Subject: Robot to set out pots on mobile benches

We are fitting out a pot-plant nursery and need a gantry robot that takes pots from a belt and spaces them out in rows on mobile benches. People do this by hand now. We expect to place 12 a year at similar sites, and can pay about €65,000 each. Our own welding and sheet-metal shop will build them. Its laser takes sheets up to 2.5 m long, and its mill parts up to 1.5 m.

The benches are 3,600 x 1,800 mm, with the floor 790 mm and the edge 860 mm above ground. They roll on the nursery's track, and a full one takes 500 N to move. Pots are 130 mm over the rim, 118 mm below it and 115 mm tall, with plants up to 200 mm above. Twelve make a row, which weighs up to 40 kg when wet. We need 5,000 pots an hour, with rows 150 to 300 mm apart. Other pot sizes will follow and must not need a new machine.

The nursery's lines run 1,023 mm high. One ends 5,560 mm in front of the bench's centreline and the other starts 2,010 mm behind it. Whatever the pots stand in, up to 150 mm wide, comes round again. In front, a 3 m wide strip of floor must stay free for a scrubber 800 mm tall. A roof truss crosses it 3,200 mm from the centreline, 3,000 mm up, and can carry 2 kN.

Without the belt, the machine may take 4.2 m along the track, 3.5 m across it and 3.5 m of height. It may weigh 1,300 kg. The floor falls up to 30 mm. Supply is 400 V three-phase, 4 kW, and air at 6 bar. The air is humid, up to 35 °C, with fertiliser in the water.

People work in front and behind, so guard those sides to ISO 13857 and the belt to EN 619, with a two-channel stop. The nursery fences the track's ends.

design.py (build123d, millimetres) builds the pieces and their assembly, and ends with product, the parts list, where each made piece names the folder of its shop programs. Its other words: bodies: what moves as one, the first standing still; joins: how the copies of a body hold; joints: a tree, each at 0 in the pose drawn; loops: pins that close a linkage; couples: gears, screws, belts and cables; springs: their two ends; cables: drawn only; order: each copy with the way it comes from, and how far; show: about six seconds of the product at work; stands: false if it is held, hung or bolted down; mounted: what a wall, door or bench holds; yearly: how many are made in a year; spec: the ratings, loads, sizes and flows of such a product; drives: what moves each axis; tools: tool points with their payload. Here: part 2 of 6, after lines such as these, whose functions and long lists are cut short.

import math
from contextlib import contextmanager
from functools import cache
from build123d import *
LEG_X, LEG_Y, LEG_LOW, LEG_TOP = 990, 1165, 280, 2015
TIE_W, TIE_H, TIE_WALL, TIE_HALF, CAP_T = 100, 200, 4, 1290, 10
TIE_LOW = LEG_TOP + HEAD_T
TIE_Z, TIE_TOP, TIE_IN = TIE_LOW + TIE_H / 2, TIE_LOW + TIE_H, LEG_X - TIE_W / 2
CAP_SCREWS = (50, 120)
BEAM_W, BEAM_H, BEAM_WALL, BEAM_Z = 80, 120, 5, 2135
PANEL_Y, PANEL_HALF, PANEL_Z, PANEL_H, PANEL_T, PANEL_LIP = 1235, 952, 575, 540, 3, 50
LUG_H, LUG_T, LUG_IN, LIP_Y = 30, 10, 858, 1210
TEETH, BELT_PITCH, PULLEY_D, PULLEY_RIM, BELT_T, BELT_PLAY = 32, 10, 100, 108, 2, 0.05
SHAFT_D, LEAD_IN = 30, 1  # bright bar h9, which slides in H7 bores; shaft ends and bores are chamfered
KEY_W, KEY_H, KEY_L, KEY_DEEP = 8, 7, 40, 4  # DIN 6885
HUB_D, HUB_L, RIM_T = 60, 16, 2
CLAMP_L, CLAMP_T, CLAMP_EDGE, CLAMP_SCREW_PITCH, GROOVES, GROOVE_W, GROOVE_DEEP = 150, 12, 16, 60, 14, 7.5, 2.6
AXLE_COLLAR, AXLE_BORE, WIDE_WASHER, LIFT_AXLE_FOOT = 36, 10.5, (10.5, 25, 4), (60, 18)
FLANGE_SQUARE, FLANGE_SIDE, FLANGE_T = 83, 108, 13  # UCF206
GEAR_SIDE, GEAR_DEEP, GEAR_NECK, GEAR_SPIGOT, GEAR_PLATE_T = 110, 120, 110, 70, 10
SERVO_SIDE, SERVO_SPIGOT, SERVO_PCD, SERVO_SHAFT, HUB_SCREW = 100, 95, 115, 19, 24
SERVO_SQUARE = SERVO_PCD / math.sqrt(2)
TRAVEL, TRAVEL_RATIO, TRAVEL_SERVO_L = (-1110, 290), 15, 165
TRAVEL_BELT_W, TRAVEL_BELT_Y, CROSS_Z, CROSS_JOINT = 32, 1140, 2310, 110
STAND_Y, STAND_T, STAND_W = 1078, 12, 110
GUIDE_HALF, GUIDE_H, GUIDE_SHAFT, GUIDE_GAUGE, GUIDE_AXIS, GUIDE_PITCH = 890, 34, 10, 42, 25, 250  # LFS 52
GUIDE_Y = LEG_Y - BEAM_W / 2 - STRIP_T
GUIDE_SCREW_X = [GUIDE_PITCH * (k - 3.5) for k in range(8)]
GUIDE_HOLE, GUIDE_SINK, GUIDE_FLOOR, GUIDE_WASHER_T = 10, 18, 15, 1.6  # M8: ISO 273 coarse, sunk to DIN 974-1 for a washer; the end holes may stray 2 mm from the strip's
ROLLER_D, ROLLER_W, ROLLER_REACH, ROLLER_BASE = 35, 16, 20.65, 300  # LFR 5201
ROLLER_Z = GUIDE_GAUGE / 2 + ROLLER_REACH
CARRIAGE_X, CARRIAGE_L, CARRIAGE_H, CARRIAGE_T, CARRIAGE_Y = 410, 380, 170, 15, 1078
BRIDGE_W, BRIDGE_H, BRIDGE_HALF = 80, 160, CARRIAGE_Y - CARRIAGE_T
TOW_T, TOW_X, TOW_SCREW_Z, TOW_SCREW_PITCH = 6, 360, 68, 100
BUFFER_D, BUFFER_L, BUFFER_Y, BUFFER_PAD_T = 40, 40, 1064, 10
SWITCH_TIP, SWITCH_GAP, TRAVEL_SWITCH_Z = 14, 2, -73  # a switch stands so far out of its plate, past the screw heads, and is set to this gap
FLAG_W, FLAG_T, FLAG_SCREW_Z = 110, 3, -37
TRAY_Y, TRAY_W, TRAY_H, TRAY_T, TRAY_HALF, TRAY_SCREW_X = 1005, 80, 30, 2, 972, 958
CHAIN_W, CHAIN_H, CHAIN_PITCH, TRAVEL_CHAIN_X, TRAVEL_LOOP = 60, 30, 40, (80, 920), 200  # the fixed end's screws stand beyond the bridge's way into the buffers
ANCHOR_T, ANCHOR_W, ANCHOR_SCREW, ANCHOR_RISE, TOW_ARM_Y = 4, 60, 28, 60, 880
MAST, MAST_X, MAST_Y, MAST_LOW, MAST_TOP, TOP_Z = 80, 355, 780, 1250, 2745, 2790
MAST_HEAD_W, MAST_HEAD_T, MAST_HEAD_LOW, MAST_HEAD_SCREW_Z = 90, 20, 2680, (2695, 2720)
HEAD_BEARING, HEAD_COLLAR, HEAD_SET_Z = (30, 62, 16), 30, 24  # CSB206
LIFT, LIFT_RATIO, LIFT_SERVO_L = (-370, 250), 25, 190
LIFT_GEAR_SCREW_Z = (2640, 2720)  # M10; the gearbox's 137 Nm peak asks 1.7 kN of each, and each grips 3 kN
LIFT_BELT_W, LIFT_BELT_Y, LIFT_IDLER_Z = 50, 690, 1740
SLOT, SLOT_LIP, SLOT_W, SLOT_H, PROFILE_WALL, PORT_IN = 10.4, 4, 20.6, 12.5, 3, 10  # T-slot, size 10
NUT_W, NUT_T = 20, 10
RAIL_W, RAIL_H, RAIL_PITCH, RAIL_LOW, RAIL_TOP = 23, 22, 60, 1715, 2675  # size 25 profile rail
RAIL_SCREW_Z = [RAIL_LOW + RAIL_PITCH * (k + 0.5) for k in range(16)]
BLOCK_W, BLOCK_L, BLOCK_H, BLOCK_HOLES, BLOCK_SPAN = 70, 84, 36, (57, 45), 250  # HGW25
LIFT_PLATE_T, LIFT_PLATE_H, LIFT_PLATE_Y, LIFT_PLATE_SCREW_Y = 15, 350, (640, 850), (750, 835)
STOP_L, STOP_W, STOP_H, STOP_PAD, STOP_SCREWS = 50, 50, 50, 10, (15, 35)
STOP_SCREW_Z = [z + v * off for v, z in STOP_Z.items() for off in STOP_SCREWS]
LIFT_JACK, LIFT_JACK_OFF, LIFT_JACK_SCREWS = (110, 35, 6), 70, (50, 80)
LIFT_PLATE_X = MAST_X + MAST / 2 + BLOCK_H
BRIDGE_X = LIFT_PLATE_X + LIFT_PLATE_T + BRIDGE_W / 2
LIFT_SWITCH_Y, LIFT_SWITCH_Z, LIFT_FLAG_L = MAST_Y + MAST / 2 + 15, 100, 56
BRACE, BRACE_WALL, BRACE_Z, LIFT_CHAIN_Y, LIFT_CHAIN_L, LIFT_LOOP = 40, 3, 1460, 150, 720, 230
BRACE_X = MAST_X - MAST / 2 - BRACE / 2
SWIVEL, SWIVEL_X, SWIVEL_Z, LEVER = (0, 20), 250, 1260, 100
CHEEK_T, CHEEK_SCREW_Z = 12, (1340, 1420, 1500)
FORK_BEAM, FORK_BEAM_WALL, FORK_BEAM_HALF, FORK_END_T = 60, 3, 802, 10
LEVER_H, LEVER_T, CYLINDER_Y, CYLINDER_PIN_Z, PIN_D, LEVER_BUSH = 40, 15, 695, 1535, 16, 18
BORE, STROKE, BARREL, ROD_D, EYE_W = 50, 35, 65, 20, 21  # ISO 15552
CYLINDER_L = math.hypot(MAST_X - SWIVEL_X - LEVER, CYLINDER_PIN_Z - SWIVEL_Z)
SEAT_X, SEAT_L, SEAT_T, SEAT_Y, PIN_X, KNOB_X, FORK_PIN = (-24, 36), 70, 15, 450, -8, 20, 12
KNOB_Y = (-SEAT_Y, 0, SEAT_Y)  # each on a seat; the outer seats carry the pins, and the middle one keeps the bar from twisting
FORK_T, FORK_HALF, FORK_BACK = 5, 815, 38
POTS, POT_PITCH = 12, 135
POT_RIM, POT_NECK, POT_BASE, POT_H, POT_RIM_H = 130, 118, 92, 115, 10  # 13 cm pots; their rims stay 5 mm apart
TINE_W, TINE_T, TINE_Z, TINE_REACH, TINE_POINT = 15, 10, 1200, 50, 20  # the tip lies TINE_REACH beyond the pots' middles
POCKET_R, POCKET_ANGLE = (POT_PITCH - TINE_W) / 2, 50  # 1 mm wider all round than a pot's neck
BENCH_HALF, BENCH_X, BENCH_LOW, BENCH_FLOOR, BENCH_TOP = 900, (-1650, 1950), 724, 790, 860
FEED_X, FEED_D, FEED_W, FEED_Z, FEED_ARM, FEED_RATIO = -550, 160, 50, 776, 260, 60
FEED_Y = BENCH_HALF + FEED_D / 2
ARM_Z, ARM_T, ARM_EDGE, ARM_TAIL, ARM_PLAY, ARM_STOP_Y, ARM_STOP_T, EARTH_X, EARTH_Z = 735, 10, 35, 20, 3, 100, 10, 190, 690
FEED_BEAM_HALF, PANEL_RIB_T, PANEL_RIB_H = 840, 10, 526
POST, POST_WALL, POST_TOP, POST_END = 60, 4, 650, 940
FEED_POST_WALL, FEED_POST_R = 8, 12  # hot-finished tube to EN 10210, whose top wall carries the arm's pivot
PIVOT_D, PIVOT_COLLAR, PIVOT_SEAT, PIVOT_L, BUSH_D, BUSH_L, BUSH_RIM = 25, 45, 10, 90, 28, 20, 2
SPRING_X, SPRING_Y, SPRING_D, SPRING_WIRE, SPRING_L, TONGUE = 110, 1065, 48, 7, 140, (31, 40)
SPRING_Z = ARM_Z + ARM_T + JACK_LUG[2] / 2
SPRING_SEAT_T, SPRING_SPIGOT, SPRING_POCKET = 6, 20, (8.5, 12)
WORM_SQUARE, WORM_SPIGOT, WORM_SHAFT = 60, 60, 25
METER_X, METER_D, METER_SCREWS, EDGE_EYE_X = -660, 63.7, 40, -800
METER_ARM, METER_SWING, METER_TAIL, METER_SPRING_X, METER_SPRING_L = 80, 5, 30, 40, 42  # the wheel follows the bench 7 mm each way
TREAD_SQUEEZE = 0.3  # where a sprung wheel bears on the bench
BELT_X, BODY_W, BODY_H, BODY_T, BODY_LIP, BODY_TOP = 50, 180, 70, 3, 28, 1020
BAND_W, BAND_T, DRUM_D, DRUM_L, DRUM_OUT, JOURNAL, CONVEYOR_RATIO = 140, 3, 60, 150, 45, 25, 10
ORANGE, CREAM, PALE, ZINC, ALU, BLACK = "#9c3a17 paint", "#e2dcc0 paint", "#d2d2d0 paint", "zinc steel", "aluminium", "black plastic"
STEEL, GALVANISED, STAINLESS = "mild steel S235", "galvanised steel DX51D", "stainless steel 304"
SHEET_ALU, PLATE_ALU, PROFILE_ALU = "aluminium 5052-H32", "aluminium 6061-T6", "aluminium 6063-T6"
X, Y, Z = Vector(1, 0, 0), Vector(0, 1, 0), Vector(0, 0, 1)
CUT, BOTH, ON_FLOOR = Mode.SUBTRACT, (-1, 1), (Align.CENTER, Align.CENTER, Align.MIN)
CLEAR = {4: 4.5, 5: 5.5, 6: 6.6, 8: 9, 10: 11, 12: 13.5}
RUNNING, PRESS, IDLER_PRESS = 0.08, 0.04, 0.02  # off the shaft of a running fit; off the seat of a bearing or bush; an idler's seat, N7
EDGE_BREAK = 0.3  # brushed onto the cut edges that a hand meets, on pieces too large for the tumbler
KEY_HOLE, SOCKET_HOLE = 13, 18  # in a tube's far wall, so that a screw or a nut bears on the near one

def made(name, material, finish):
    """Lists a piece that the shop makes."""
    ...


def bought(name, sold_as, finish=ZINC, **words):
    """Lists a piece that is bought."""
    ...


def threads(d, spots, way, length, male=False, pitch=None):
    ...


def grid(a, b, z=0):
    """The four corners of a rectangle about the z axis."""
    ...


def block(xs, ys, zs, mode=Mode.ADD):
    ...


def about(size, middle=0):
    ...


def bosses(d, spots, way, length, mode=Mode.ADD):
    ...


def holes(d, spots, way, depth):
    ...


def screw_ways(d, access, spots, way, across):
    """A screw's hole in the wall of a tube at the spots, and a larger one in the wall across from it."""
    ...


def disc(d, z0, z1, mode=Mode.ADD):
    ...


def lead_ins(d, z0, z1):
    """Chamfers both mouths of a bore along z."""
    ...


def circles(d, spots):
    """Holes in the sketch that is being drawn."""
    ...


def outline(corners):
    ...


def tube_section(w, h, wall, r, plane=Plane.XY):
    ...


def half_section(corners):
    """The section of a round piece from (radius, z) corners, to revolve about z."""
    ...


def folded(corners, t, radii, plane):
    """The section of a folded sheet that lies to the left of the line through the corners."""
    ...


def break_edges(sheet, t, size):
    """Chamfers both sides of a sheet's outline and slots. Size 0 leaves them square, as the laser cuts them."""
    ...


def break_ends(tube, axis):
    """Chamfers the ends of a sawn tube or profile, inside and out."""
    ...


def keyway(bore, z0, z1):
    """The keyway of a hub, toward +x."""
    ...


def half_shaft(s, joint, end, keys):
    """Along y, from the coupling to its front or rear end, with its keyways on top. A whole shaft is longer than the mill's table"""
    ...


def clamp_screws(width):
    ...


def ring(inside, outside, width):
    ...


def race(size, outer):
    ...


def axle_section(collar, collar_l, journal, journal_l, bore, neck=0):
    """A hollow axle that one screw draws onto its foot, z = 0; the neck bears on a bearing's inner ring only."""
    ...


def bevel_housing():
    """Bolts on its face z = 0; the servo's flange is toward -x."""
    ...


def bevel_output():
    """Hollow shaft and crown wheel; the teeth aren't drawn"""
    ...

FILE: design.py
def bevel_input():
    """Motor hub, first stage and pinion; z = 0 on the servo's flange."""
    with BuildPart() as shaft:
        revolve(half_section([(SERVO_SHAFT / 2, 6), (20, 6), (20, 68), (23, 68), (23, 80), (16, 86), (0, 86), (0, 42), (SERVO_SHAFT / 2, 42)]), Axis.Z)
        block((0, 12.3), about(6), (6, 42), CUT)
        holes(6, [(0, 0, HUB_SCREW)], Y, 20)
    return shaft.part


def servo_case(length):
    """Flange face at z = 0; stator, brake and encoder follow toward -z, the two sockets toward +y."""
    side, cut = SERVO_SIDE / 2, 21
    with BuildPart() as case:
        with BuildSketch():
            RectangleRounded(SERVO_SIDE, SERVO_SIDE, 6)
            circles(CLEAR[8], grid(SERVO_SQUARE, SERVO_SQUARE))
        extrude(amount=-10)
        with BuildSketch():
            outline([(side, -cut), (side, cut), (cut, side), (-cut, side), (-side, cut), (-side, -cut), (-cut, -side), (cut, -side)])
        extrude(amount=25 - length)
        disc(82, -length, 25 - length)
        disc(SERVO_SPIGOT, 0, 3)
        bosses(26, [(0, side, 75 - length)], Y, 25)
        bosses(20, [(0, side, 40 - length)], Y, 25)
        disc(SERVO_SHAFT + 1.1, 10 - length, 3, CUT)
        disc(51, 69.95 - length, -19.95, CUT)
        disc(66, 44 - length, 51 - length, CUT)
        disc(41, 14 - length, 20 - length, CUT)
    return case.part


def servo_rotor(length):
    """Shaft with its key, magnets, brake disc and encoder disc."""
    with BuildPart() as rotor:
        disc(SERVO_SHAFT, 0, 40)
        block((0, 12), about(6), (8, 38))
        disc(SERVO_SHAFT + 1, 11 - length, 0)
        disc(50, 70 - length, -20)
        disc(64, 45 - length, 50 - length)
        disc(40, 16 - length, 18 - length)
    return rotor.part


GEAR_MOTOR_HOLES = [(-GEAR_NECK, y, GEAR_DEEP / 2 + z) for y, z, _ in grid(SERVO_SQUARE, SERVO_SQUARE)]
HUB_THREAD = threads(6, [(0, SERVO_SHAFT / 2, HUB_SCREW)], Y, 10.5)
TRAVEL_GEAR = f"bevel planetary gearbox {TRAVEL_RATIO}:1, 120 Nm, hollow shaft 30, lip seals"
LIFT_GEAR = f"bevel planetary gearbox {LIFT_RATIO}:1, 140 Nm, hollow shaft 30, lip seals"
TRAVEL_SERVO = "servo motor 400 V 1 kW 3000 rpm, 3.2 Nm, 24 V holding brake, multi-turn absolute encoder"
LIFT_SERVO = "servo motor 400 V 1.5 kW 3000 rpm, 4.8 Nm, 24 V spring-applied brake 9 Nm, multi-turn absolute encoder"


@bought("Travel gearbox", TRAVEL_GEAR, "#aeb6b2 paint", material="aluminium A356", grams=3400, threads=threads(8, GEAR_MOTOR_HOLES, X, 12))
def make_travel_gearbox():
    return bevel_housing()


@bought("Travel gearbox output", TRAVEL_GEAR, "steel", material="steel C45", grams=1500)
def make_travel_gearbox_output():
    return bevel_output()


@bought("Travel gearbox input", TRAVEL_GEAR, "steel", material="steel C45", grams=700, threads=HUB_THREAD)
def make_travel_gearbox_input():
    return bevel_input()


@bought("Travel servo", TRAVEL_SERVO, "black paint", material="aluminium A356", grams=3500)
def make_travel_servo():
    return servo_case(TRAVEL_SERVO_L)


@bought("Travel rotor", TRAVEL_SERVO, "steel", material="steel C45", grams=1500)
def make_travel_rotor():
    return servo_rotor(TRAVEL_SERVO_L)


@bought("Lift gearbox", LIFT_GEAR, "#aeb6b2 paint", material="aluminium A356", grams=3400, threads=threads(8, GEAR_MOTOR_HOLES, X, 12))
def make_lift_gearbox():
    return bevel_housing()


@bought("Lift gearbox output", LIFT_GEAR, "steel", material="steel C45", grams=1500)
def make_lift_gearbox_output():
    return bevel_output()


@bought("Lift gearbox input", LIFT_GEAR, "steel", material="steel C45", grams=700, threads=HUB_THREAD)
def make_lift_gearbox_input():
    return bevel_input()


@bought("Lift servo", LIFT_SERVO, "black paint", material="aluminium A356", grams=4200)
def make_lift_servo():
    return servo_case(LIFT_SERVO_L)


@bought("Lift rotor", LIFT_SERVO, "steel", material="steel C45", grams=1900)
def make_lift_rotor():
    return servo_rotor(LIFT_SERVO_L)


def gearbox_plate(drop, screws, d):
    """The shaft at the origin; the bore is the pilot for the gearbox's spigot."""
    with BuildPart() as plate:
        with BuildSketch():
            with Locations((0, (GEAR_SIDE / 2 - drop) / 2)):
                RectangleRounded(GEAR_SIDE, GEAR_SIDE / 2 + drop, 12)
            circles(GEAR_SPIGOT + 0.2, [(0, 0)])
            circles(8, grid(FLANGE_SQUARE, FLANGE_SQUARE))
            circles(d, screws)
        extrude(amount=GEAR_PLATE_T)
    return plate.part


def profile(height):
    """T-slot extrusion, MAST wide: a slot for each 80 mm of face, and a screw port in each corner."""
    w, h = MAST / 2, height / 2
    along = [0] if height == MAST else [-MAST / 2, MAST / 2]
    slots = [Location((u * w, y), 90 + 90 * u) for u in BOTH for y in along] + [Location((0, v * h), -90 * v) for v in BOTH]
    ports = grid(MAST - 2 * PORT_IN, height - 2 * PORT_IN)
    with BuildSketch() as void:
        Rectangle(MAST - 2 * PROFILE_WALL, height - 2 * PROFILE_WALL)
        with Locations(*slots):
            Rectangle(SLOT_LIP + SLOT_H + PROFILE_WALL, SLOT_W + 2 * PROFILE_WALL, align=(Align.MIN, Align.CENTER), mode=CUT)
        with Locations(*ports):
            Rectangle(17, 17, mode=CUT)
    with BuildSketch() as section:
        RectangleRounded(MAST, height, 3)
        add(void.sketch, mode=CUT)
        with Locations(*slots):
            Rectangle(2 * SLOT_LIP + 2, SLOT, mode=CUT)
            with Locations((SLOT_LIP + SLOT_H / 2, 0)):
                Rectangle(SLOT_H, SLOT_W, mode=CUT)
        circles(8.5, ports)
    return section.sketch


def slot_nut(d):
    """Bears on the slot's lips at z = 0."""
    with BuildPart() as nut:
        block(about(NUT_W + 2), about(NUT_W), (-NUT_T, 0))
        disc(d, -NUT_T, 0, CUT)
    return nut.part


@bought("Slot nut M8", "T-slot nut, slot 10, M8", material=STEEL, threads=threads(8, [(0, 0, 0)], -Z, NUT_T))
def make_slot_nut_m8():
    return slot_nut(8)


@bought("Slot nut M10", "T-slot nut, slot 10, M10", material=STEEL, threads=threads(10, [(0, 0, 0)], -Z, NUT_T))
def make_slot_nut_m10():
    return slot_nut(10)


# ================================================================ axis 1, travel
def stand(slotted):
    """Stands on a tie; the shaft or axle at the origin."""
    drop = CROSS_Z - TIE_TOP
    with BuildPart() as plate:
        with BuildSketch():
            outline([(-40, -drop), (40, -drop), (STAND_W / 2, 20 - drop), (STAND_W / 2, 48), (48, STAND_W / 2), (-48, STAND_W / 2), (-STAND_W / 2, 48), (-STAND_W / 2, 20 - drop)])
            if slotted:
                SlotCenterToCenter(20, 12, mode=CUT)
            else:
                circles(SHAFT_D + 6, [(0, 0)])
                circles(10, grid(FLANGE_SQUARE, FLANGE_SQUARE))
        extrude(amount=STAND_T)
    return plate.part


@made("Bearing stand", STEEL, ORANGE)
def make_bearing_stand():
    return stand(False)


@made("Idler stand", STEEL, ORANGE)
def make_idler_stand():
    return stand(True)


TRAVEL_GEAR_Y = TIE_HALF + CAP_T + GEAR_PLATE_T
CROSS_ENDS, CROSS_KEYS = (-TRAVEL_BELT_Y - 40, TRAVEL_GEAR_Y + 90), (-TRAVEL_BELT_Y - 5, TRAVEL_BELT_Y + 5, TRAVEL_GEAR_Y + GEAR_DEEP / 2)


@made("Front cross shaft", "steel C45", ZINC)
def make_front_cross_shaft():
    return half_shaft(-1, CROSS_JOINT, CROSS_ENDS[0], CROSS_KEYS)


@made("Rear cross shaft", "steel C45", ZINC)
def make_rear_cross_shaft():
    return half_shaft(1, CROSS_JOINT, CROSS_ENDS[1], CROSS_KEYS)


@made("Travel gear plate", STEEL, ZINC)
def make_travel_gear_plate():
    return gearbox_plate(CROSS_Z - TIE_LOW - 20, [(x, TIE_Z - CROSS_Z + z) for x, z, _ in grid(*CAP_SCREWS)], CLEAR[10])


@bought("Travel rail", "track roller guideway LFS 52, 1780 long, with two hardened shafts", ALU, material="hardened shaft steel", grams=5300)
def make_travel_rail():
    """Along x, screwed on its face z = 0; it is ordered cut to length, with these holes."""
    with BuildPart() as rail:
        with BuildSketch(Plane.YZ):
            outline([(-20, 0), (20, 0), (20, 8), (14, 14), (19, 20), (19, 30), (15, GUIDE_H), (-15, GUIDE_H), (-19, 30), (-19, 20), (-14, 14), (-20, 8)])
            with Locations(*[(u * GUIDE_GAUGE / 2, GUIDE_AXIS) for u in BOTH]):
                Circle(GUIDE_SHAFT / 2)
        extrude(amount=GUIDE_HALF, both=True)
        holes(GUIDE_HOLE, [(x, 0, 0) for x in GUIDE_SCREW_X], Z, GUIDE_H)
        holes(GUIDE_SINK, [(x, 0, GUIDE_FLOOR) for x in GUIDE_SCREW_X], Z, GUIDE_H)
    return rail.part


ROLLER_OFF = GUIDE_Y - GUIDE_AXIS - CARRIAGE_Y  # from the carriage plate to the middle of a roller
TRACK_ROLLER = "sealed grooved track roller bearing LFR 5201-10 on its stud, eccentric below the rail"
FLOATING_ROLLER = "sealed grooved track roller bearing 35x16 on its stud, floating 1.5 mm each way, eccentric below the rail"
STUD_THREAD = threads(10, [(0, 0, 2 - CARRIAGE_T)], -Z, 16, male=True)


def track_roller(float_each_way):
    with BuildPart() as roller:
        with BuildSketch(Plane.XZ):
            with Locations((0, ROLLER_OFF)):
                Rectangle(ROLLER_D / 2, ROLLER_W, align=(Align.MIN, Align.CENTER))
            circles(GUIDE_SHAFT + 0.04, [(ROLLER_REACH, ROLLER_OFF)])
        revolve(axis=Axis.Z)
        disc(18.06, 0, 2 * ROLLER_OFF, CUT)
        disc(24.06, *about(4.06 + 2 * float_each_way, ROLLER_OFF), CUT)
    return roller.part


def roller_stud():
    with BuildPart() as stud:
        disc(10, -CARRIAGE_T - 14, 0)
        disc(18, 0, ROLLER_OFF + ROLLER_W / 2 + 1)
        disc(24, *about(4, ROLLER_OFF))
    return stud.part


@bought("Front roller", TRACK_ROLLER, "steel", material="bearing steel 100Cr6", grams=70)
def make_front_roller():
    return track_roller(0)


@bought("Front roller stud", TRACK_ROLLER, "steel", material="steel C45", grams=55, threads=STUD_THREAD)
def make_front_roller_stud():
    return roller_stud()


@bought("Rear roller", FLOATING_ROLLER, "steel", material="bearing steel 100Cr6", grams=70)
def make_rear_roller():
    """Takes up what the welded frame's two rails are out of parallel."""
    return track_roller(1.5)


@bought("Rear roller stud", FLOATING_ROLLER, "steel", material="steel C45", grams=55, threads=STUD_THREAD)
def make_rear_roller_stud():
    return roller_stud()


BRIDGE_PORTS = grid(BRIDGE_W - 2 * PORT_IN, BRIDGE_H - 2 * PORT_IN)
ROLLERS = grid(ROLLER_BASE, 2 * ROLLER_Z)
TOW_SCREWS = [(x, TOW_SCREW_Z) for x in about(TOW_SCREW_PITCH, TOW_X - CARRIAGE_X)]


@made("Carriage plate", PLATE_ALU, ALU)
def make_carriage_plate():
    with BuildPart() as plate:
        with BuildSketch():
            Rectangle(CARRIAGE_L, CARRIAGE_H)
            circles(10.1, ROLLERS)
            circles(CLEAR[10], [(BRIDGE_X - CARRIAGE_X + x, z) for x, z, _ in BRIDGE_PORTS])
            circles(8, TOW_SCREWS)
            circles(GUIDE_SINK, [(GUIDE_SCREW_X[5] - CARRIAGE_X, 0)])  # passes the rail's screws, their washers and a key
            circles(12, [(0, TRAVEL_SWITCH_Z)])  # M12 x 1, for the limit switch
        extrude(amount=CARRIAGE_T)
        break_edges(plate, CARRIAGE_T, EDGE_BREAK)
    return plate.part


@made("Bridge", PROFILE_ALU, ALU)
def make_bridge():
    with BuildPart() as beam:
        extrude(profile(BRIDGE_H), BRIDGE_HALF, both=True)
        for s in BOTH:
            holes(10, [(x, y, s * BRIDGE_HALF) for x, y, _ in BRIDGE_PORTS], Z * -s, 32)
    return beam.part


TOW_TOP = CROSS_Z - PULLEY_D / 2 - BELT_T - BELT_PLAY


@made("Tow bracket", STEEL, ZINC)
def make_tow_bracket():
    """Screws to a carriage plate at y = 0; the belt lies on its top, z = 0."""
    belt, drop = TRAVEL_BELT_Y - CARRIAGE_Y, TOW_TOP - BEAM_Z - TOW_SCREW_Z
    with BuildPart() as bracket:
        extrude(folded([(belt + TRAVEL_BELT_W / 2 + CLAMP_EDGE + 2, 0), (0, 0), (0, -drop - 15)], TOW_T, 8, Plane.YZ), CLAMP_L / 2, both=True)
        holes(6, [(x, belt + y, 0) for x, y, _ in clamp_screws(TRAVEL_BELT_W)], -Z, TOW_T)
        holes(CLEAR[8], [(x, 0, -drop) for x in about(TOW_SCREW_PITCH)], Y, TOW_T)
    return bracket.part


@bought("Buffer", "cellular polyurethane buffer 40x40 with M8 stud", "black rubber", material="TPU", grams=60, threads=threads(8, [(0, 0, 0)], -Z, 12, male=True))
def make_buffer():
    with BuildPart() as buffer:
        disc(BUFFER_D, 0, BUFFER_L)
        fillet(buffer.edges().sort_by(Axis.Z)[-1], 4)
        disc(8, -12, 0)
    return buffer.part


@made("Buffer pad", STEEL, ORANGE)
def make_buffer_pad():
    """Carries a blow to the tie's top and bottom walls."""
    with BuildPart() as pad:
        block(about(TIE_H - 20), about(BUFFER_D), (0, BUFFER_PAD_T))
        holes(8, [(BEAM_Z - TIE_Z, 0, 0)], Z, BUFFER_PAD_T)
    return pad.part


@made("Limit flag", STEEL, ZINC)
def make_limit_flag():
    """Screws to the front beam at y = 0, and reaches under the rollers to the switch; the front rollers don't float, so the gap holds."""
    back, low = CARRIAGE_Y + SWITCH_TIP + SWITCH_GAP + FLAG_T - (LEG_Y - BEAM_W / 2), TRAVEL_SWITCH_Z + 7
    with BuildPart() as flag:
        extrude(folded([(back, low - 21), (back, low), (0, low), (0, FLAG_SCREW_Z + 12)], FLAG_T, FLAG_T, Plane.YZ), FLAG_W / 2, both=True)
        holes(CLEAR[5], [(x, 0, FLAG_SCREW_Z) for x in about(FLAG_W / 2)], -Y, FLAG_T)
    return flag.part


@made("Chain tray", GALVANISED, ZINC)
def make_chain_tray(edge=EDGE_BREAK):
    w = TRAY_W / 2
    with BuildPart() as tray:
        extrude(folded([(-w, TRAY_H), (-w, 0), (w, 0), (w, TRAY_H)], TRAY_T, TRAY_T, Plane.YZ), TRAY_HALF, both=True)
        break_edges(tray, TRAY_T, edge)
        holes(CLEAR[4], grid(2 * TRAY_SCREW_X, TRAY_W / 2), Z, TRAY_T)
        holes(CLEAR[6], [(x, 0, 0) for x in (TRAVEL_CHAIN_X[1] - 20, TRAVEL_CHAIN_X[1] - 60)], Z, TRAY_T)
    return tray.part


def chain_run(length):
    """The run of an energy chain that never bends, along x, with a screw hole in each of the first two links from x = 0; the rest is drawn by its cables"""
    links = [(CHAIN_PITCH * (k + 0.5), 0) for k in range(length // CHAIN_PITCH)]
    with BuildPart() as chain:
        block((0, length), about(CHAIN_W), (0, CHAIN_H))
        block((0, length), about(CHAIN_W - 8), (2, CHAIN_H - 2), CUT)
        with BuildSketch(Plane.XY.offset(CHAIN_H - 2)):
            with Locations(*links):
                Rectangle(CHAIN_PITCH - 16, CHAIN_W - 8)
        extrude(amount=2, mode=CUT)
        with BuildSketch(Plane.XZ):
            with Locations(*[(x + CHAIN_PITCH / 2, CHAIN_H) for x, _ in links[:-1]]):
                outline([(-3, 0), (0, -CHAIN_H / 2), (3, 0)])
        extrude(amount=CHAIN_W, both=True, mode=CUT)
        holes(CLEAR[6], [(x, 0, 0) for x, _ in links[:2]], Z, 2)
    return chain.part


@bought("Travel chain", "energy chain 52x26, bend radius 100, with strain relief in its end link", BLACK, material="PA6-GF30", grams=1100)
def make_travel_chain():
    return chain_run(TRAVEL_CHAIN_X[1] - TRAVEL_CHAIN_X[0])


@bought("Chain end", "moving end links of an energy chain 52x26, with strain relief", BLACK, material="PA6-GF30", grams=110)
def make_chain_end():
    return chain_run(2 * CHAIN_PITCH)


TOW_ARM_H = TIE_TOP + TRAY_T + TRAVEL_LOOP - (BEAM_Z + BRIDGE_H / 2)


@made("Tow arm", STEEL, ZINC)
def make_tow_arm():
    """Stands on the bridge and carries the moving end of the travel chain."""
    reach = TRAY_Y + CHAIN_W / 2 - TOW_ARM_Y - 40
    with BuildPart() as arm:
        extrude(folded([(-20, 0), (40, 0), (40, TOW_ARM_H - ANCHOR_T), (40 + reach, TOW_ARM_H - ANCHOR_T)], ANCHOR_T, ANCHOR_T, Plane.YZ), ANCHOR_W / 2, both=True)
        holes(CLEAR[8], [(0, 0, 0)], Z, ANCHOR_T)
        holes(CLEAR[6], [(x, TRAY_Y - TOW_ARM_Y, TOW_ARM_H) for x in about(CHAIN_PITCH)], -Z, ANCHOR_T)
    return arm.part


@made("Chain anchor", STEEL, ZINC)
def make_chain_anchor():
    """Holds one end of the lift chain upright, against its face y = 0."""
    with BuildPart() as anchor:
        extrude(folded([(-ANCHOR_T, ANCHOR_RISE + 2 * CHAIN_PITCH), (-ANCHOR_T, 0), (ANCHOR_SCREW + 22, 0)], ANCHOR_T, ANCHOR_T, Plane.YZ), BRACE / 2, both=True)
        holes(CLEAR[8], [(0, ANCHOR_SCREW, 0)], Z, ANCHOR_T)
        holes(CLEAR[6], [(0, 0, ANCHOR_RISE + CHAIN_PITCH * (k + 0.5)) for k in (0, 1)], -Y, ANCHOR_T)
    return anchor.part


@made("Chain angle", STEEL, ZINC)
def make_chain_angle():
    """Screws to the bridge at x = 0 and holds the other end of the lift chain against its face y = 0."""
    reach = BRIDGE_X - BRIDGE_W / 2 - BRACE_X
    with BuildPart() as angle:
        extrude(folded([(-reach - CHAIN_W / 2, 0), (0, 0), (0, ANCHOR_SCREW + 22)], ANCHOR_T, ANCHOR_T, Plane.XY), CHAIN_PITCH, both=True)
        holes(CLEAR[8], [(0, ANCHOR_SCREW, 0)], -X, ANCHOR_T)
        holes(CLEAR[6], [(-reach, 0, z) for z in about(CHAIN_PITCH)], Y, ANCHOR_T)
    return angle.part


# ================================================================ axis 2, lift
@made("Mast", PROFILE_ALU, ALU)
def make_mast():
    with BuildPart() as mast:
        extrude(profile(MAST), MAST_TOP - MAST_LOW)
        break_ends(mast, Axis.Z)
    return mast.part


HEAD_DOWEL = 8
HEAD_DOWELS = [(x, MAST_TOP - TOP_Z + HEAD_DOWEL / 2, 0) for x in about(MAST - 2 * PORT_IN)]  # lie on the mast's top and take the belt's pull


@made("Mast head", PLATE_ALU, ALU)
def make_mast_head():
    """The shaft at the origin; the face with the bearing seat, z = MAST_HEAD_T, lies on the mast."""
    with BuildPart() as head:
        with BuildSketch():
            Circle(MAST_HEAD_W / 2)
            Rectangle(MAST_HEAD_W, TOP_Z - MAST_HEAD_LOW, align=(Align.CENTER, Align.MAX))
            circles(CLEAR[8], [(0, z - TOP_Z) for z in MAST_HEAD_SCREW_Z])
            circles(SHAFT_D + 14, [(0, 0)])
            circles(HEAD_DOWEL, HEAD_DOWELS)
        extrude(amount=MAST_HEAD_T)
        disc(HEAD_BEARING[1] - PRESS, MAST_HEAD_T - HEAD_BEARING[2], MAST_HEAD_T, CUT)
        chamfer(head.edges().filter_by(GeomType.CIRCLE).group_by(Axis.Z)[-1].sort_by(SortBy.RADIUS)[-2], 0.5)
    return head.part


INSERT_BEARING = "insert ball bearing CSB206, sealed, 30x62x16, cylindrical, locked by a set screw"


@bought("Head bearing inner", INSERT_BEARING, "steel", material="bearing steel 100Cr6", grams=140, threads=threads(6, [(0, SHAFT_D / 2, HEAD_SET_Z)], Y, 5.5))
def make_head_bearing_inner():
    with BuildPart() as inner:
        add(race(HEAD_BEARING, False))
        disc(SHAFT_D + 11, HEAD_BEARING[2], HEAD_COLLAR)
        disc(SHAFT_D, 0, HEAD_COLLAR, CUT)
        lead_ins(SHAFT_D, 0, HEAD_COLLAR)
        holes(6, [(0, 0, HEAD_SET_Z)], Y, SHAFT_D)
    return inner.part


@bought("Head bearing outer", INSERT_BEARING, "steel", material="bearing steel 100Cr6", grams=130)
def make_head_bearing_outer():
    return race(HEAD_BEARING, True)


@made("Lift gear plate", STEEL, ZINC)
def make_lift_gear_plate():
    return gearbox_plate(TOP_Z - LIFT_GEAR_SCREW_Z[0] + 15, [(0, z - TOP_Z) for z in LIFT_GEAR_SCREW_Z], CLEAR[10])


LIFT_GEAR_Y = MAST_Y + MAST / 2 + GEAR_PLATE_T
TOP_ENDS, TOP_KEYS = (-MAST_Y - MAST / 2 - MAST_HEAD_T, LIFT_GEAR_Y + GEAR_DEEP), (-LIFT_BELT_Y, LIFT_BELT_Y, LIFT_GEAR_Y + GEAR_DEEP / 2)


@made("Front top shaft", "steel C45", ZINC)
def make_front_top_shaft():
    return half_shaft(-1, 0, TOP_ENDS[0], TOP_KEYS)


@made("Rear top shaft", "steel C45", ZINC)
def make_rear_top_shaft():
    return half_shaft(1, 0, TOP_ENDS[1], TOP_KEYS)


LIFT_GUIDE = "linear guide HGR25 rail with sealed HGW25 blocks"


@bought("Lift rail", LIFT_GUIDE, "steel", material="bearing steel 100Cr6", grams=3080)
def make_lift_rail():
    """Along x, screwed on its face z = 0."""
    spots = [z - RAIL_LOW for z in RAIL_SCREW_Z]
    with BuildPart() as rail:
        block((0, RAIL_TOP - RAIL_LOW), about(RAIL_W), (0, RAIL_H))
        for u in BOTH:
            block((0, RAIL_TOP - RAIL_LOW), about(6, u * RAIL_W / 2), (8, 15), CUT)
        holes(7, [(x, 0, 0) for x in spots], Z, RAIL_H)
        holes(11, [(x, 0, 13) for x in spots], Z, RAIL_H)
    return rail.part


BLOCK_SCREWS = grid(BLOCK_HOLES[1], BLOCK_HOLES[0], BLOCK_H)


@bought("Guide block", LIFT_GUIDE, "steel", material="bearing steel 100Cr6", grams=590, threads=threads(8, BLOCK_SCREWS, -Z, 14))
def make_guide_block():
    with BuildPart() as guide:
        block(about(BLOCK_L), about(47), (5.5, BLOCK_H - 1))
        block(about(58), about(BLOCK_W), (BLOCK_H - 14, BLOCK_H))
        block(about(BLOCK_L), about(RAIL_W + 0.06), (0, RAIL_H + 0.03), CUT)
        for u in BOTH:
            block(about(BLOCK_L), about(5.94, u * RAIL_W / 2), (8.03, 14.97))
        holes(8, BLOCK_SCREWS, -Z, 14)
    return guide.part


@made("Nut bar", STEEL, ZINC)
def make_nut_bar():
    """Lies in the mast's slot and takes the screws of the rail and of both stops."""
    with BuildPart() as bar:
        block((min(STOP_SCREW_Z) - RAIL_LOW - 12, max(STOP_SCREW_Z) - RAIL_LOW + 12), about(NUT_W), (-NUT_T, 0))
        holes(6, [(z - RAIL_LOW, 0, 0) for z in RAIL_SCREW_Z], -Z, NUT_T)
        holes(8, [(z - RAIL_LOW, 0, 0) for z in STOP_SCREW_Z], -Z, NUT_T)
    return bar.part


@made("Lift stop", STEEL, ZINC)
def make_lift_stop():
    """Stands higher than the guide blocks, so that its pad meets the lift plate's edge."""
    with BuildPart() as stop:
        block((0, STOP_L), about(STOP_W), (0, STOP_H))
        holes(CLEAR[8], [(x, 0, 0) for x in STOP_SCREWS], Z, STOP_H)
    return stop.part


@bought("Stop pad", "self-adhesive polyurethane pad 50x15x10", "#d8a020 rubber", material="TPU")
def make_stop_pad():
    with BuildPart() as pad:
        block((-STOP_PAD, 0), about(STOP_W), (STOP_H - LIFT_PLATE_T, STOP_H))
    return pad.part


@made("Lift flag", STEEL, ZINC)
def make_lift_flag():
    """Screws to the rear mast's outer slot at y = 0, along which it is set"""
    reach, high = LIFT_PLATE_X - SWITCH_TIP - SWITCH_GAP - MAST_X, 2 * (LIFT_SWITCH_Y - MAST_Y - MAST / 2)
    with BuildPart() as flag:
        extrude(folded([(-15, 0), (reach, 0), (reach, high)], FLAG_T, FLAG_T, Plane.XY), LIFT_FLAG_L / 2, both=True)
        holes(CLEAR[8], [(0, 0, z) for z in about(LIFT_FLAG_L / 2)], Y, FLAG_T)
    return flag.part


@made("Jack plate", STEEL, ZINC)
def make_jack_plate():
    """Carries, at the origin, the lug whose screw tensions a lift belt and keeps the idler from sliding up."""
    long, wide, thick = LIFT_JACK
    with BuildPart() as plate:
        block((-15, long - 15), about(wide), (0, thick))
        holes(CLEAR[8], [(x, 0, 0) for x in LIFT_JACK_SCREWS], Z, thick)
    return plate.part


@made("Lift plate", PLATE_ALU, ALU)
def make_lift_plate():
    """x from the middle of the mast outward, y up from the bridge's middle."""
    with BuildPart() as plate:
        with BuildSketch():
            with Locations((sum(LIFT_PLATE_Y) / 2 - MAST_Y, 0)):
                Rectangle(LIFT_PLATE_Y[1] - LIFT_PLATE_Y[0], LIFT_PLATE_H)
            circles(CLEAR[8], [(y, v * BLOCK_SPAN / 2 + z) for v in BOTH for y, z, _ in grid(*BLOCK_HOLES)])
            circles(CLEAR[8], [(y - MAST_Y, v * MAST / 2) for y in LIFT_PLATE_SCREW_Y for v in BOTH])
            circles(6, [(LIFT_BELT_Y - MAST_Y + y, z) for z, y, _ in clamp_screws(LIFT_BELT_W)])
            circles(12, [(LIFT_SWITCH_Y - MAST_Y, v * LIFT_SWITCH_Z) for v in BOTH])  # M12 x 1, for the limit switches
        extrude(amount=LIFT_PLATE_T)
        break_edges(plate, LIFT_PLATE_T, EDGE_BREAK)
    return plate.part


SENSOR_BOX, SENSOR_BOX_AT = (110, 36, 22), Vector(BRIDGE_X + BRIDGE_W / 2, 650, BEAM_Z + MAST / 2)


@bought("Sensor box", "sensor distributor 24 V, four M8 sockets", "#e0b020 plastic", material="PBT-GF30", grams=110)
def make_sensor_box():
    long, wide, high = SENSOR_BOX
    with BuildPart() as case:
        with BuildSketch():
            RectangleRounded(long, wide, 4)
            circles(CLEAR[8], [(0, 0)])
        extrude(amount=high)
        bosses(10, [(x, 0, high) for x in (-42, -22, 22, 42)], Z, 8)
    return case.part


PACKER_T = LIFT_PLATE_X - MAST_X - PULLEY_D / 2 - BELT_T - BELT_PLAY


@made("Clamp packer", PLATE_ALU, ALU)
def make_clamp_packer():
    with BuildPart() as packer:
        with BuildSketch():
            Rectangle(CLAMP_L, LIFT_BELT_W + 2 * CLAMP_EDGE - 2)
            circles(CLEAR[6], clamp_screws(LIFT_BELT_W))
        extrude(amount=PACKER_T)
    return packer.part


@bought("Limit switch", "inductive limit sensor M12x1, 24 V, range 4", "nickel", material="brass C360", grams=30,
        threads=threads(12, [(0, 0, 16)], -Z, 16 + LIFT_PLATE_T + SWITCH_TIP, male=True, pitch=1))
def make_limit_switch():
    with BuildPart() as switch:
        disc(12, -LIFT_PLATE_T - SWITCH_TIP, 16)
        disc(9, 16, 32)
    return switch.part


@made("Brace", PROFILE_ALU, ALU)
def make_brace():
    with BuildPart() as brace:
        extrude(tube_section(BRACE, BRACE, BRACE_WALL, BRACE_WALL + 1, Plane.XZ), MAST_Y + MAST / 2, both=True)
        screw_ways(CLEAR[8], SOCKET_HOLE, [(BRACE / 2, s * MAST_Y, 0) for s in BOTH], -X, BRACE)
        screw_ways(CLEAR[8], 20, [(0, LIFT_CHAIN_Y + ANCHOR_SCREW, BRACE / 2)], -Z, BRACE)
    return brace.part


@bought("Lift chain", "energy chain 52x26, bend radius 100, with strain relief in its end link", BLACK, material="PA6-GF30", grams=800)
def make_lift_chain():
    return chain_run(LIFT_CHAIN_L)


# ================================================================ axis 3, swivel and fork
@made("Swivel cheek", PLATE_ALU, ALU)
def make_swivel_cheek(edge=EDGE_BREAK):
    """The swivel axis at the origin; its upright part lies on the mast."""
    mast, top, side = MAST_X - SWIVEL_X, CHEEK_SCREW_Z[-1] + 30 - SWIVEL_Z, FLANGE_SIDE / 2 + 2
    with BuildPart() as cheek:
        with BuildSketch():
            outline([(-side, -side), (side + 20, -side), (mast + MAST / 2, MAST_LOW - SWIVEL_Z), (mast + MAST / 2, top), (mast - MAST / 2, top), (mast - MAST / 2, 160), (-side, side)])
            fillet(vertices(), 10)
            circles(SHAFT_D + 6, [(0, 0)])
            circles(10, grid(FLANGE_SQUARE, FLANGE_SQUARE))
            circles(CLEAR[8], [(mast, z - SWIVEL_Z) for z in CHEEK_SCREW_Z])
        extrude(amount=CHEEK_T)
        break_edges(cheek, CHEEK_T, edge)
    return cheek.part


@made("Fork beam", STEEL, ZINC)
def make_fork_beam():
    with BuildPart() as beam:
        extrude(tube_section(FORK_BEAM, FORK_BEAM, FORK_BEAM_WALL, 2 * FORK_BEAM_WALL, Plane.XZ), FORK_BEAM_HALF, both=True)
        holes(12, [(0, s * (FORK_BEAM_HALF - 30), -FORK_BEAM / 2) for s in BOTH], Z, FORK_BEAM_WALL)  # drain the zinc bath
    return beam.part


@made("Fork beam end", STEEL, ZINC)
def make_fork_beam_end():
    with BuildPart() as end:
        with BuildSketch():
            RectangleRounded(FORK_BEAM, FORK_BEAM, 2 * FORK_BEAM_WALL)
            circles(24.2, [(0, 0)])
        extrude(amount=FORK_END_T)
    return end.part


STUB_AXLE_L = MAST_Y + MAST / 2 + CHEEK_T + 40 - FORK_BEAM_HALF - FORK_END_T
STUB_AXLE = [(0, -FORK_END_T), (11.5, -FORK_END_T), (12, 0.5 - FORK_END_T), (12, 0), (SHAFT_D / 2, 0), (SHAFT_D / 2, STUB_AXLE_L - 1), (SHAFT_D / 2 - 1, STUB_AXLE_L), (0, STUB_AXLE_L)]


@made("Stub axle", "structural steel S355", ZINC)
def make_stub_axle():
    """Its journal is masked in the zinc bath, as are the levers' bores and the seats' holes, so that they keep their sizes."""
    with BuildPart() as axle:
        revolve(half_section(STUB_AXLE), Axis.Z)
    return axle.part


@made("Lever", STEEL, ZINC)
def make_lever():
    with BuildPart() as lever:
        block((FORK_BEAM / 2, LEVER + 18), about(LEVER_T), about(LEVER_H))
        holes(LEVER_BUSH, [(LEVER, -LEVER_T / 2, 0)], Y, LEVER_T)
    return lever.part


@bought("Lever bush", "plain bronze bush 16x18x15, self-lubricating", "bronze", material="phosphor bronze")
def make_lever_bush():
    return ring(PIN_D, LEVER_BUSH + PRESS, LEVER_T)


@made("Fork seat", STEEL, ZINC)
def make_fork_seat():
    with BuildPart() as seat:
        block(SEAT_X, about(SEAT_L), (0, SEAT_T))
        holes(FORK_PIN, [(PIN_X, 0, 0)], Z, SEAT_T)
        holes(10, [(KNOB_X, 0, 0)], Z, SEAT_T)
    return seat.part


TINE_Y = [POT_PITCH * (k - POTS / 2) for k in range(POTS + 1)]
FORK_FACE, FORK_TOP, FORK_DROP = -FORK_BEAM / 2 - FORK_T - 1, FORK_BEAM / 2 + SEAT_T + FORK_T, SWIVEL_Z - TINE_Z + TINE_T

@made("Fork bar", STAINLESS, "stainless steel")
def make_fork_bar():
    """One bar for each pot size; the swivel axis at the origin. One pin has a hole, the other a slot. The tines lie in notches, flush with its lower edge."""
    with BuildPart() as bar:
        extrude(folded([(FORK_BACK, FORK_TOP), (FORK_FACE, FORK_TOP), (FORK_FACE, -FORK_DROP)], FORK_T, FORK_T, Plane.XZ), FORK_HALF, both=True)
        with BuildSketch(Plane.YZ.offset(FORK_FACE)):
            with Locations(*[(y, -FORK_DROP) for y in TINE_Y]):
                Rectangle(TINE_W + 0.4, 2 * TINE_T)
        extrude(amount=FORK_T, mode=CUT)
        with BuildSketch(Plane.XY.offset(FORK_TOP)):
            with Locations((PIN_X, -SEAT_Y)):
                Circle(FORK_PIN / 2 + 0.2)
            with Locations((PIN_X, SEAT_Y)):
                SlotCenterToCenter(4, FORK_PIN + 0.4, rotation=90)
        extrude(amount=-FORK_T, mode=CUT)
        holes(CLEAR[12], [(KNOB_X, y, FORK_TOP) for y in KNOB_Y], -Z, FORK_T)
    return bar.part


TINE_POT = SWIVEL_X + FORK_FACE + FORK_T - BELT_X  # from a tine's root to the pots' middles


@made("Tine", STAINLESS, "stainless steel")
def make_tine():
    """Lies flat, with the pots' rims on its top. The point finds its way between two pots; the ears of two tines form a pocket that holds a pot when the fork tilts."""
    half, tip, angle = TINE_W / 2, TINE_POT + TINE_REACH, math.radians(POCKET_ANGLE)
    ear_x, ear_y = TINE_POT - POCKET_R * math.sin(angle), POT_PITCH / 2 - POCKET_R * math.cos(angle)
    with BuildPart() as tine:
        with BuildSketch():
            with BuildLine():
                Polyline((0, 0), (0, half), (ear_x - 60, half), (ear_x - 8, ear_y), (ear_x, ear_y))
                TangentArc((TINE_POT, half), (ear_x, ear_y), tangent=(-1, 0))
                Polyline((TINE_POT, half), (tip - TINE_POINT, half), (tip, 2), (tip, 0))
                mirror(about=Plane.XZ)
            make_face()
        extrude(amount=TINE_T, dir=Z)
    return tine.part


@bought("Star knob", "star knob DIN 6336, 50 mm, M10x16 stud", BLACK, material=STEEL, grams=60, threads=threads(10, [(0, 0, 0)], -Z, 16, male=True))
def make_star_knob():
    with BuildPart() as knob:
        with BuildSketch(Plane.XY.offset(16)):
            Circle(25)
            with PolarLocations(28, 7):
                Circle(7.5, mode=CUT)
        extrude(amount=15)
        disc(22, 0, 16)
        disc(10, -16, 0)
    return knob.part


CYLINDER = f"pneumatic cylinder ISO 15552, bore {BORE}, stroke {STROKE}, G1/4, with spherical rear eye, rod clevis, throttles, piloted check valves and two reed switches"
BARREL_Z = (27, 27 + 106 + STROKE)
PISTON_Z = (BARREL_Z[0] + 36, BARREL_Z[1] - 36 - STROKE)


@bought("Swivel barrel", CYLINDER, ALU, material=PROFILE_ALU, grams=1250)
def make_swivel_barrel():
    """The rear eye at the origin; the rod leaves toward +z."""
    with BuildPart() as barrel:
        with BuildSketch(Plane.XY.offset(BARREL_Z[0]), Plane.XY.offset(BARREL_Z[1] - 30)):
            RectangleRounded(BARREL, BARREL, 6)
        extrude(amount=30)
        with BuildSketch(Plane.XY.offset(BARREL_Z[0])):
            RectangleRounded(BARREL - 5, BARREL - 5, 12)
        extrude(amount=BARREL_Z[1] - BARREL_Z[0])
        disc(40, BARREL_Z[1], BARREL_Z[1] + 22)
        bosses(32, [(0, -EYE_W / 2, 0)], Y, EYE_W)
        block(about(32), about(EYE_W), (0, BARREL_Z[0]))
        bosses(18, [(0, BARREL / 2, z) for z in (BARREL_Z[0] + 15, BARREL_Z[1] - 15)], Y, 22)
        for z in (BARREL_Z[0] + 45, BARREL_Z[1] - 45):
            block(about(7), (BARREL / 2 - 3, BARREL / 2 + 3), about(24, z))
        holes(PIN_D, [(0, -EYE_W, 0)], Y, 2 * EYE_W)
        disc(BORE, PISTON_Z[0], PISTON_Z[1] + STROKE, CUT)
        disc(ROD_D + 0.06, PISTON_Z[0], BARREL_Z[1] + 22, CUT)
    return barrel.part


@bought("Swivel rod", CYLINDER, "steel", material="steel C45", grams=750)
def make_swivel_rod():
    with BuildPart() as rod:
        disc(BORE - 0.06, *PISTON_Z)
        disc(ROD_D, PISTON_Z[1], CYLINDER_L - 64)
        disc(26, CYLINDER_L - 64, CYLINDER_L - 44)
        block(about(32), about(32), (CYLINDER_L - 44, CYLINDER_L + 19))
        block(about(32), about(LEVER_T + 1), (CYLINDER_L - 32, CYLINDER_L + 19), CUT)
        holes(PIN_D - RUNNING, [(0, -16, CYLINDER_L)], Y, 32)
    return rod.part


@bought("Clevis pin", "pin 16 for an ISO 8140 rod clevis, with head and groove", "steel", material="steel C45")
def make_clevis_pin():
    with BuildPart() as pin:
        disc(22, -3, 0)
        disc(PIN_D - RUNNING, 0, 32.2)
        disc(12, 32.2, 33.55)
        disc(PIN_D - RUNNING, 33.55, 37)
    return pin.part


@bought("Clip", "DIN6799 12")
def make_clip():
    with BuildPart() as clip:
        disc(23, 0, 1.3)
        disc(12, 0, 1.3, CUT)
        block((0, 12), about(10), (0, 1.3), CUT)
    return clip.part


EYE_OFF = MAST_Y - MAST / 2 - CYLINDER_Y - EYE_W / 2 - 0.1
CYLINDER_AXLE = axle_section(30, EYE_OFF, PIN_D - RUNNING, EYE_W + 0.2, AXLE_BORE)


@made("Cylinder axle", "steel C45", "blackened steel")
def make_cylinder_axle():
    with BuildPart() as axle:
        revolve(half_section(CYLINDER_AXLE), Axis.Z)
    return axle.part


@bought("Pot", "13 cm pot with soil", "#2a2622 plastic", material="PP", grams=800, prop=True)
def make_pot():
    neck = POT_H - POT_RIM_H
    with BuildPart() as pot:
        revolve(half_section([(0, 0), (POT_BASE / 2, 0), (POT_NECK / 2, neck), (POT_RIM / 2, neck), (POT_RIM / 2, POT_H), (POT_NECK / 2, POT_H), (POT_NECK / 2 - 1, neck + 2), (0, neck + 2)]), Axis.Z)
    return pot.part


# ================================================================ axis 4, bench feed
def worm_case():
    """Bolts on its face z = 0, with the body below; the motor points to -x."""
    axis = Vector(0, -50, -46)
    with BuildPart() as case:
        disc(100, -92, 0)
        disc(WORM_SPIGOT - 0.1, 0, 3)
        block((-60, 56), about(66, axis.Y), about(70, axis.Z))
        bosses(105, [axis - X * 60], -X, 20)
        with BuildSketch(Plane((-80, axis.Y, axis.Z), z_dir=-X)):
            Circle(56)
            with PolarLocations(58, 20):
                Rectangle(12, 4)
        extrude(amount=150)
        bosses(135, [axis - X * 230], -X, 100)
        block((-190, -100), (-150, -100), about(80, axis.Z))
        disc(40.1, -92, 3, CUT)
        disc(80, -61.05, -30.95, CUT)
        holes(8, WORM_HOLES, -Z, 14)
    return case.part


def worm_output(hollow):
    with BuildPart() as shaft:
        disc(40, -92, 3)
        disc(78, -61, -31)
        if hollow:
            disc(JOURNAL, -92, 3, CUT)
            keyway(JOURNAL, -92, 3)
        else:
            disc(35, 3, FEED_Z - HUB_L - ARM_Z)
            disc(WORM_SHAFT, 3, FEED_Z + FEED_W - ARM_Z)
            block((0, WORM_SHAFT / 2 + KEY_H - KEY_DEEP), about(KEY_W), about(KEY_L, FEED_Z + FEED_W / 2 - ARM_Z))
    return shaft.part


WORM_HOLES = grid(WORM_SQUARE, WORM_SQUARE)
FEED_MOTOR = f"worm gear motor 400 V 0.37 kW, IEC 71 B14, {FEED_RATIO}:1, with brake and thermal switch"
CONVEYOR_MOTOR = f"worm gear motor 400 V 0.37 kW, IEC 71 B14, {CONVEYOR_RATIO}:1, hollow shaft 25"


@bought("Feed motor", FEED_MOTOR, "#8fa0ae paint", material="aluminium A356", grams=10500, threads=threads(8, WORM_HOLES, -Z, 14))
def make_feed_motor():
    return worm_case()


@bought("Feed output", FEED_MOTOR, "steel", material="steel C45", grams=1700)
def make_feed_output():
    return worm_output(False)


FEED_WHEEL = "drive wheel 160x50, polyurethane on aluminium, bore 25 H7 with keyway"


@bought("Feed wheel", FEED_WHEEL, ALU, material=PLATE_ALU, grams=1000, threads=threads(8, [(0, WORM_SHAFT / 2, -HUB_L / 2)], Y, 15))
def make_feed_wheel():
    with BuildPart() as wheel:
        rim = FEED_D / 2 - 15
        revolve(half_section([(WORM_SHAFT / 2, -HUB_L), (27.5, -HUB_L), (27.5, 18), (rim - 8, 18), (rim - 8, 0), (rim, 0), (rim, FEED_W), (rim - 8, FEED_W), (rim - 8, 32), (27.5, 32),
                              (27.5, FEED_W), (WORM_SHAFT / 2, FEED_W)]), Axis.Z)
        keyway(WORM_SHAFT, -HUB_L, FEED_W)
        holes(8, [(0, 0, -HUB_L / 2)], Y, 30)
    return wheel.part


@bought("Feed tyre", FEED_WHEEL, "#b8642a rubber", material="TPU", grams=400)
def make_feed_tyre():
    return ring(FEED_D - 30, FEED_D + 2 * TREAD_SQUEEZE, FEED_W)


PANEL_IN = PANEL_Y - PANEL_T


@made("Feed beam", STEEL, ORANGE)
def make_feed_beam():
    """Stitch-welded along the inside of a panel; it gives 0.6 mm at the wheel."""
    with BuildPart() as beam:
        extrude(tube_section(POST, POST, POST_WALL, 2 * POST_WALL, Plane.YZ), FEED_BEAM_HALF, both=True)
        holes(8, [(0, 0, -POST / 2)], Z, POST_WALL)  # vent
    return beam.part


@made("Panel rib", STEEL, ORANGE)
def make_panel_rib():
    """Closes the feed beam's end, and leads its load to the panel's screws."""
    with BuildPart() as rib:
        block(about(PANEL_RIB_T), (0, POST), about(PANEL_RIB_H))
    return rib.part


@made("Feed post", STEEL, ORANGE)
def make_feed_post():
    with BuildPart() as post:
        extrude(tube_section(POST, POST, FEED_POST_WALL, FEED_POST_R, Plane.XZ), PANEL_IN - POST - POST_END, dir=Y)
        screw_ways(CLEAR[12], 25, [(0, PANEL_IN - POST - FEED_Y, POST / 2)], -Z, POST)
    return post.part


@made("Arm stop", STEEL, ORANGE)
def make_arm_stop():
    """The arm's tail lies in the notch, which limits its swing between benches."""
    high = ARM_Z + ARM_T + 3 - POST_TOP
    with BuildPart() as stop:
        with BuildSketch():
            Rectangle(POST, high, align=(Align.CENTER, Align.MIN))
            with Locations((0, high)):
                Rectangle(ARM_TAIL + 2 * ARM_PLAY, 2 * (ARM_T + 6), mode=CUT)
            circles(6, [(0, EARTH_Z - POST_TOP)])
        extrude(amount=ARM_STOP_T)
    return stop.part


@made("Spring ledge", STEEL, ORANGE)
def make_spring_ledge():
    """Stands on the feed beam, with its back x = 0 on the panel; the spring hangs on the tongue."""
    face, axis, (wide, long) = PANEL_IN - SPRING_Y - SPRING_L, SPRING_Z - POST_TOP, TONGUE
    low, top = about(SPRING_D + 12, axis)
    with BuildPart() as ledge:
        with BuildSketch():
            outline([(0, 0), (POST - 2 * POST_WALL, 0), (face, low), (face, top), (0, top)])
            with Locations((face, axis)):
                Rectangle(long, wide, align=(Align.MIN, Align.CENTER))
            chamfer(vertices().filter_by_position(Axis.X, face + long - 1, face + long + 1), 4)
        extrude(amount=ARM_T)
    return ledge.part


SPRING_SEAT = [(0, -SPRING_SEAT_T), (SPRING_D / 2, -SPRING_SEAT_T), (SPRING_D / 2, 0), (TONGUE[0] / 2, 0), (TONGUE[0] / 2, SPRING_SPIGOT - 2), (TONGUE[0] / 2 - 2, SPRING_SPIGOT), (0, SPRING_SPIGOT)]


@made("Spring seat", STEEL, ZINC)
def make_spring_seat():
    """The spring bears at z = 0, and the jack screw's tip in the pocket. With the screw backed off 40 mm the spring is free."""
    with BuildPart() as seat:
        revolve(half_section(SPRING_SEAT), Axis.Z)
        holes(SPRING_POCKET[0], [(0, 0, -SPRING_SEAT_T)], Z, SPRING_POCKET[1])
    return seat.part


@made("Feed arm", STEEL, ZINC)
def make_feed_arm():
    """The wheel at the origin; the tail lies in the arm stop."""
    tail, (near, far) = ARM_TAIL / 2, about(30, -ARM_STOP_Y)
    with BuildPart() as arm:
        with BuildSketch():
            outline([(-50, -50), (50, -50), (SPRING_X - SPRING_D / 2 - 10, -ARM_EDGE), (FEED_ARM - 36, -ARM_EDGE), (FEED_ARM - tail, far), (FEED_ARM - tail, near),
                     (FEED_ARM + tail, near), (FEED_ARM + tail, far), (FEED_ARM + 36, -ARM_EDGE), (FEED_ARM + 36, 36), (50, 50), (-50, 50)])
            circles(WORM_SPIGOT + 0.2, [(0, 0)])
            circles(CLEAR[8], WORM_HOLES)
            circles(PIVOT_COLLAR + 0.3, [(FEED_ARM, 0)])
            circles(6, [(EARTH_X, 0)])
        extrude(amount=ARM_T)
    return arm.part


ARM_HUB_L = PIVOT_L - 2 * BUSH_RIM
ARM_HUB = [(BUSH_D / 2 + 0.5, 0), (PIVOT_COLLAR / 2, 0), (PIVOT_COLLAR / 2, ARM_HUB_L), (BUSH_D / 2 + 0.5, ARM_HUB_L), (BUSH_D / 2, ARM_HUB_L - 0.5), (BUSH_D / 2, 0.5)]
ARM_PIVOT = axle_section(PIVOT_COLLAR, PIVOT_SEAT, PIVOT_D - RUNNING, PIVOT_L + 0.2, 12.5)


@made("Arm hub", STEEL, ZINC)
def make_arm_hub():
    """The bushes' seat is bored to size after the hub is welded into the arm."""
    with BuildPart() as hub:
        revolve(half_section(ARM_HUB), Axis.Z)
    return hub.part


@made("Arm pivot", "steel C45", "blackened steel")
def make_arm_pivot():
    with BuildPart() as pivot:
        revolve(half_section(ARM_PIVOT), Axis.Z)
    return pivot.part


@bought("Bush", "flanged bronze bush 25x28x22", "bronze", material="phosphor bronze")
def make_bush():
    with BuildPart() as bush:
        disc(35, -BUSH_RIM, 0)
        disc(BUSH_D + PRESS, 0, BUSH_L)
        disc(PIVOT_D, -BUSH_RIM, BUSH_L, CUT)
    return bush.part


@bought("Pivot washer", "wide washer ISO 7093 M12", material=STEEL)
def make_pivot_washer():
    return ring(13, 37, 3)


SPRING_FREE, SPRING_COILS = 180, 9  # 39 N/mm: 1560 N at the spring, 900 N at the wheel; on a wet bench both wheels grip 750 N, and 500 N are needed


@made("Feed spring", "spring steel", "blackened steel")
def make_feed_spring():
    return ring(SPRING_D - 2 * SPRING_WIRE, SPRING_D, SPRING_L)


METER = "measuring wheel encoder 24 V, 200 mm a turn, on a sprung arm that presses 15 N"
METER_Y = -BENCH_HALF - METER_D / 2
METER_REACH = LIP_Y + METER_Y
METER_SPRING_AT = Vector(-METER_SPRING_X, -10, -18)  # its end on the arm, from the pivot


@bought("Meter", METER, "#2f5f9a paint", material=PLATE_ALU, grams=330, threads=threads(6, [(x, 0, 0) for x in about(METER_SCREWS)], -Z, 12))
def make_meter():
    """The base, with the arm's pivot, its stop pin and the spring's seat."""
    pivot = Y * METER_REACH
    seat = pivot + METER_SPRING_AT - Y * METER_SPRING_L
    with BuildPart() as meter:
        block(about(60), (-12, 18), (-12, 0))
        block(about(24), (0, METER_REACH), (-12, 0))
        block((seat.X - 8, 0), (seat.Y - 10, seat.Y), (-24, 0))
        bosses(6, [seat], Y, 5)
        bosses(30, [pivot], -Z, 12)
        bosses(12, [pivot], -Z, 30)
        bosses(20, [pivot - Z * 24.2], -Z, 5.8)
        bosses(6, [pivot - Y * METER_TAIL], -Z, 24)
        holes(6, [(x, 0, 0) for x in about(METER_SCREWS)], -Z, 12)
    return meter.part


@bought("Meter arm", METER, "#2f5f9a paint", material=PLATE_ALU, grams=380)
def make_meter_arm():
    """The pivot at the origin; it trails along the bench and carries the encoder."""
    level, wheel = (-24.1, -12.1), X * -METER_ARM
    with BuildPart() as arm:
        disc(30, *level)
        block((wheel.X, 0), about(20), level)
        block(about(20), (-METER_TAIL - 10, 0), level)
        bosses(6, [METER_SPRING_AT], -Y, 5)
        bosses(56, [wheel], -Z, 60)
        disc(12.06, *level, CUT)
        holes(6.1 + 2 * METER_TAIL * math.sin(math.radians(METER_SWING)), [(0, -METER_TAIL, 0)], -Z, 30)
        holes(10.06, [wheel], -Z, 40)
        holes(40.06, [wheel - Z * 29.97], -Z, 3.06)
    return arm.part


@bought("Meter spring", METER, "stainless steel", material="stainless spring steel 301", grams=6)
def make_meter_spring():
    return ring(7.6, 10, METER_SPRING_L)


@bought("Meter wheel", METER, ALU, material=PLATE_ALU, grams=90)
def make_meter_wheel():
    with BuildPart() as wheel:
        disc(METER_D - 8, 2, 14)
        disc(10, -39, 2)
        disc(40, -33, -30)
    return wheel.part


@bought("Meter tyre", METER, "black rubber", material="TPU", grams=20)
def make_meter_tyre():
    return ring(METER_D - 8, METER_D + 2 * TREAD_SQUEEZE, 12)
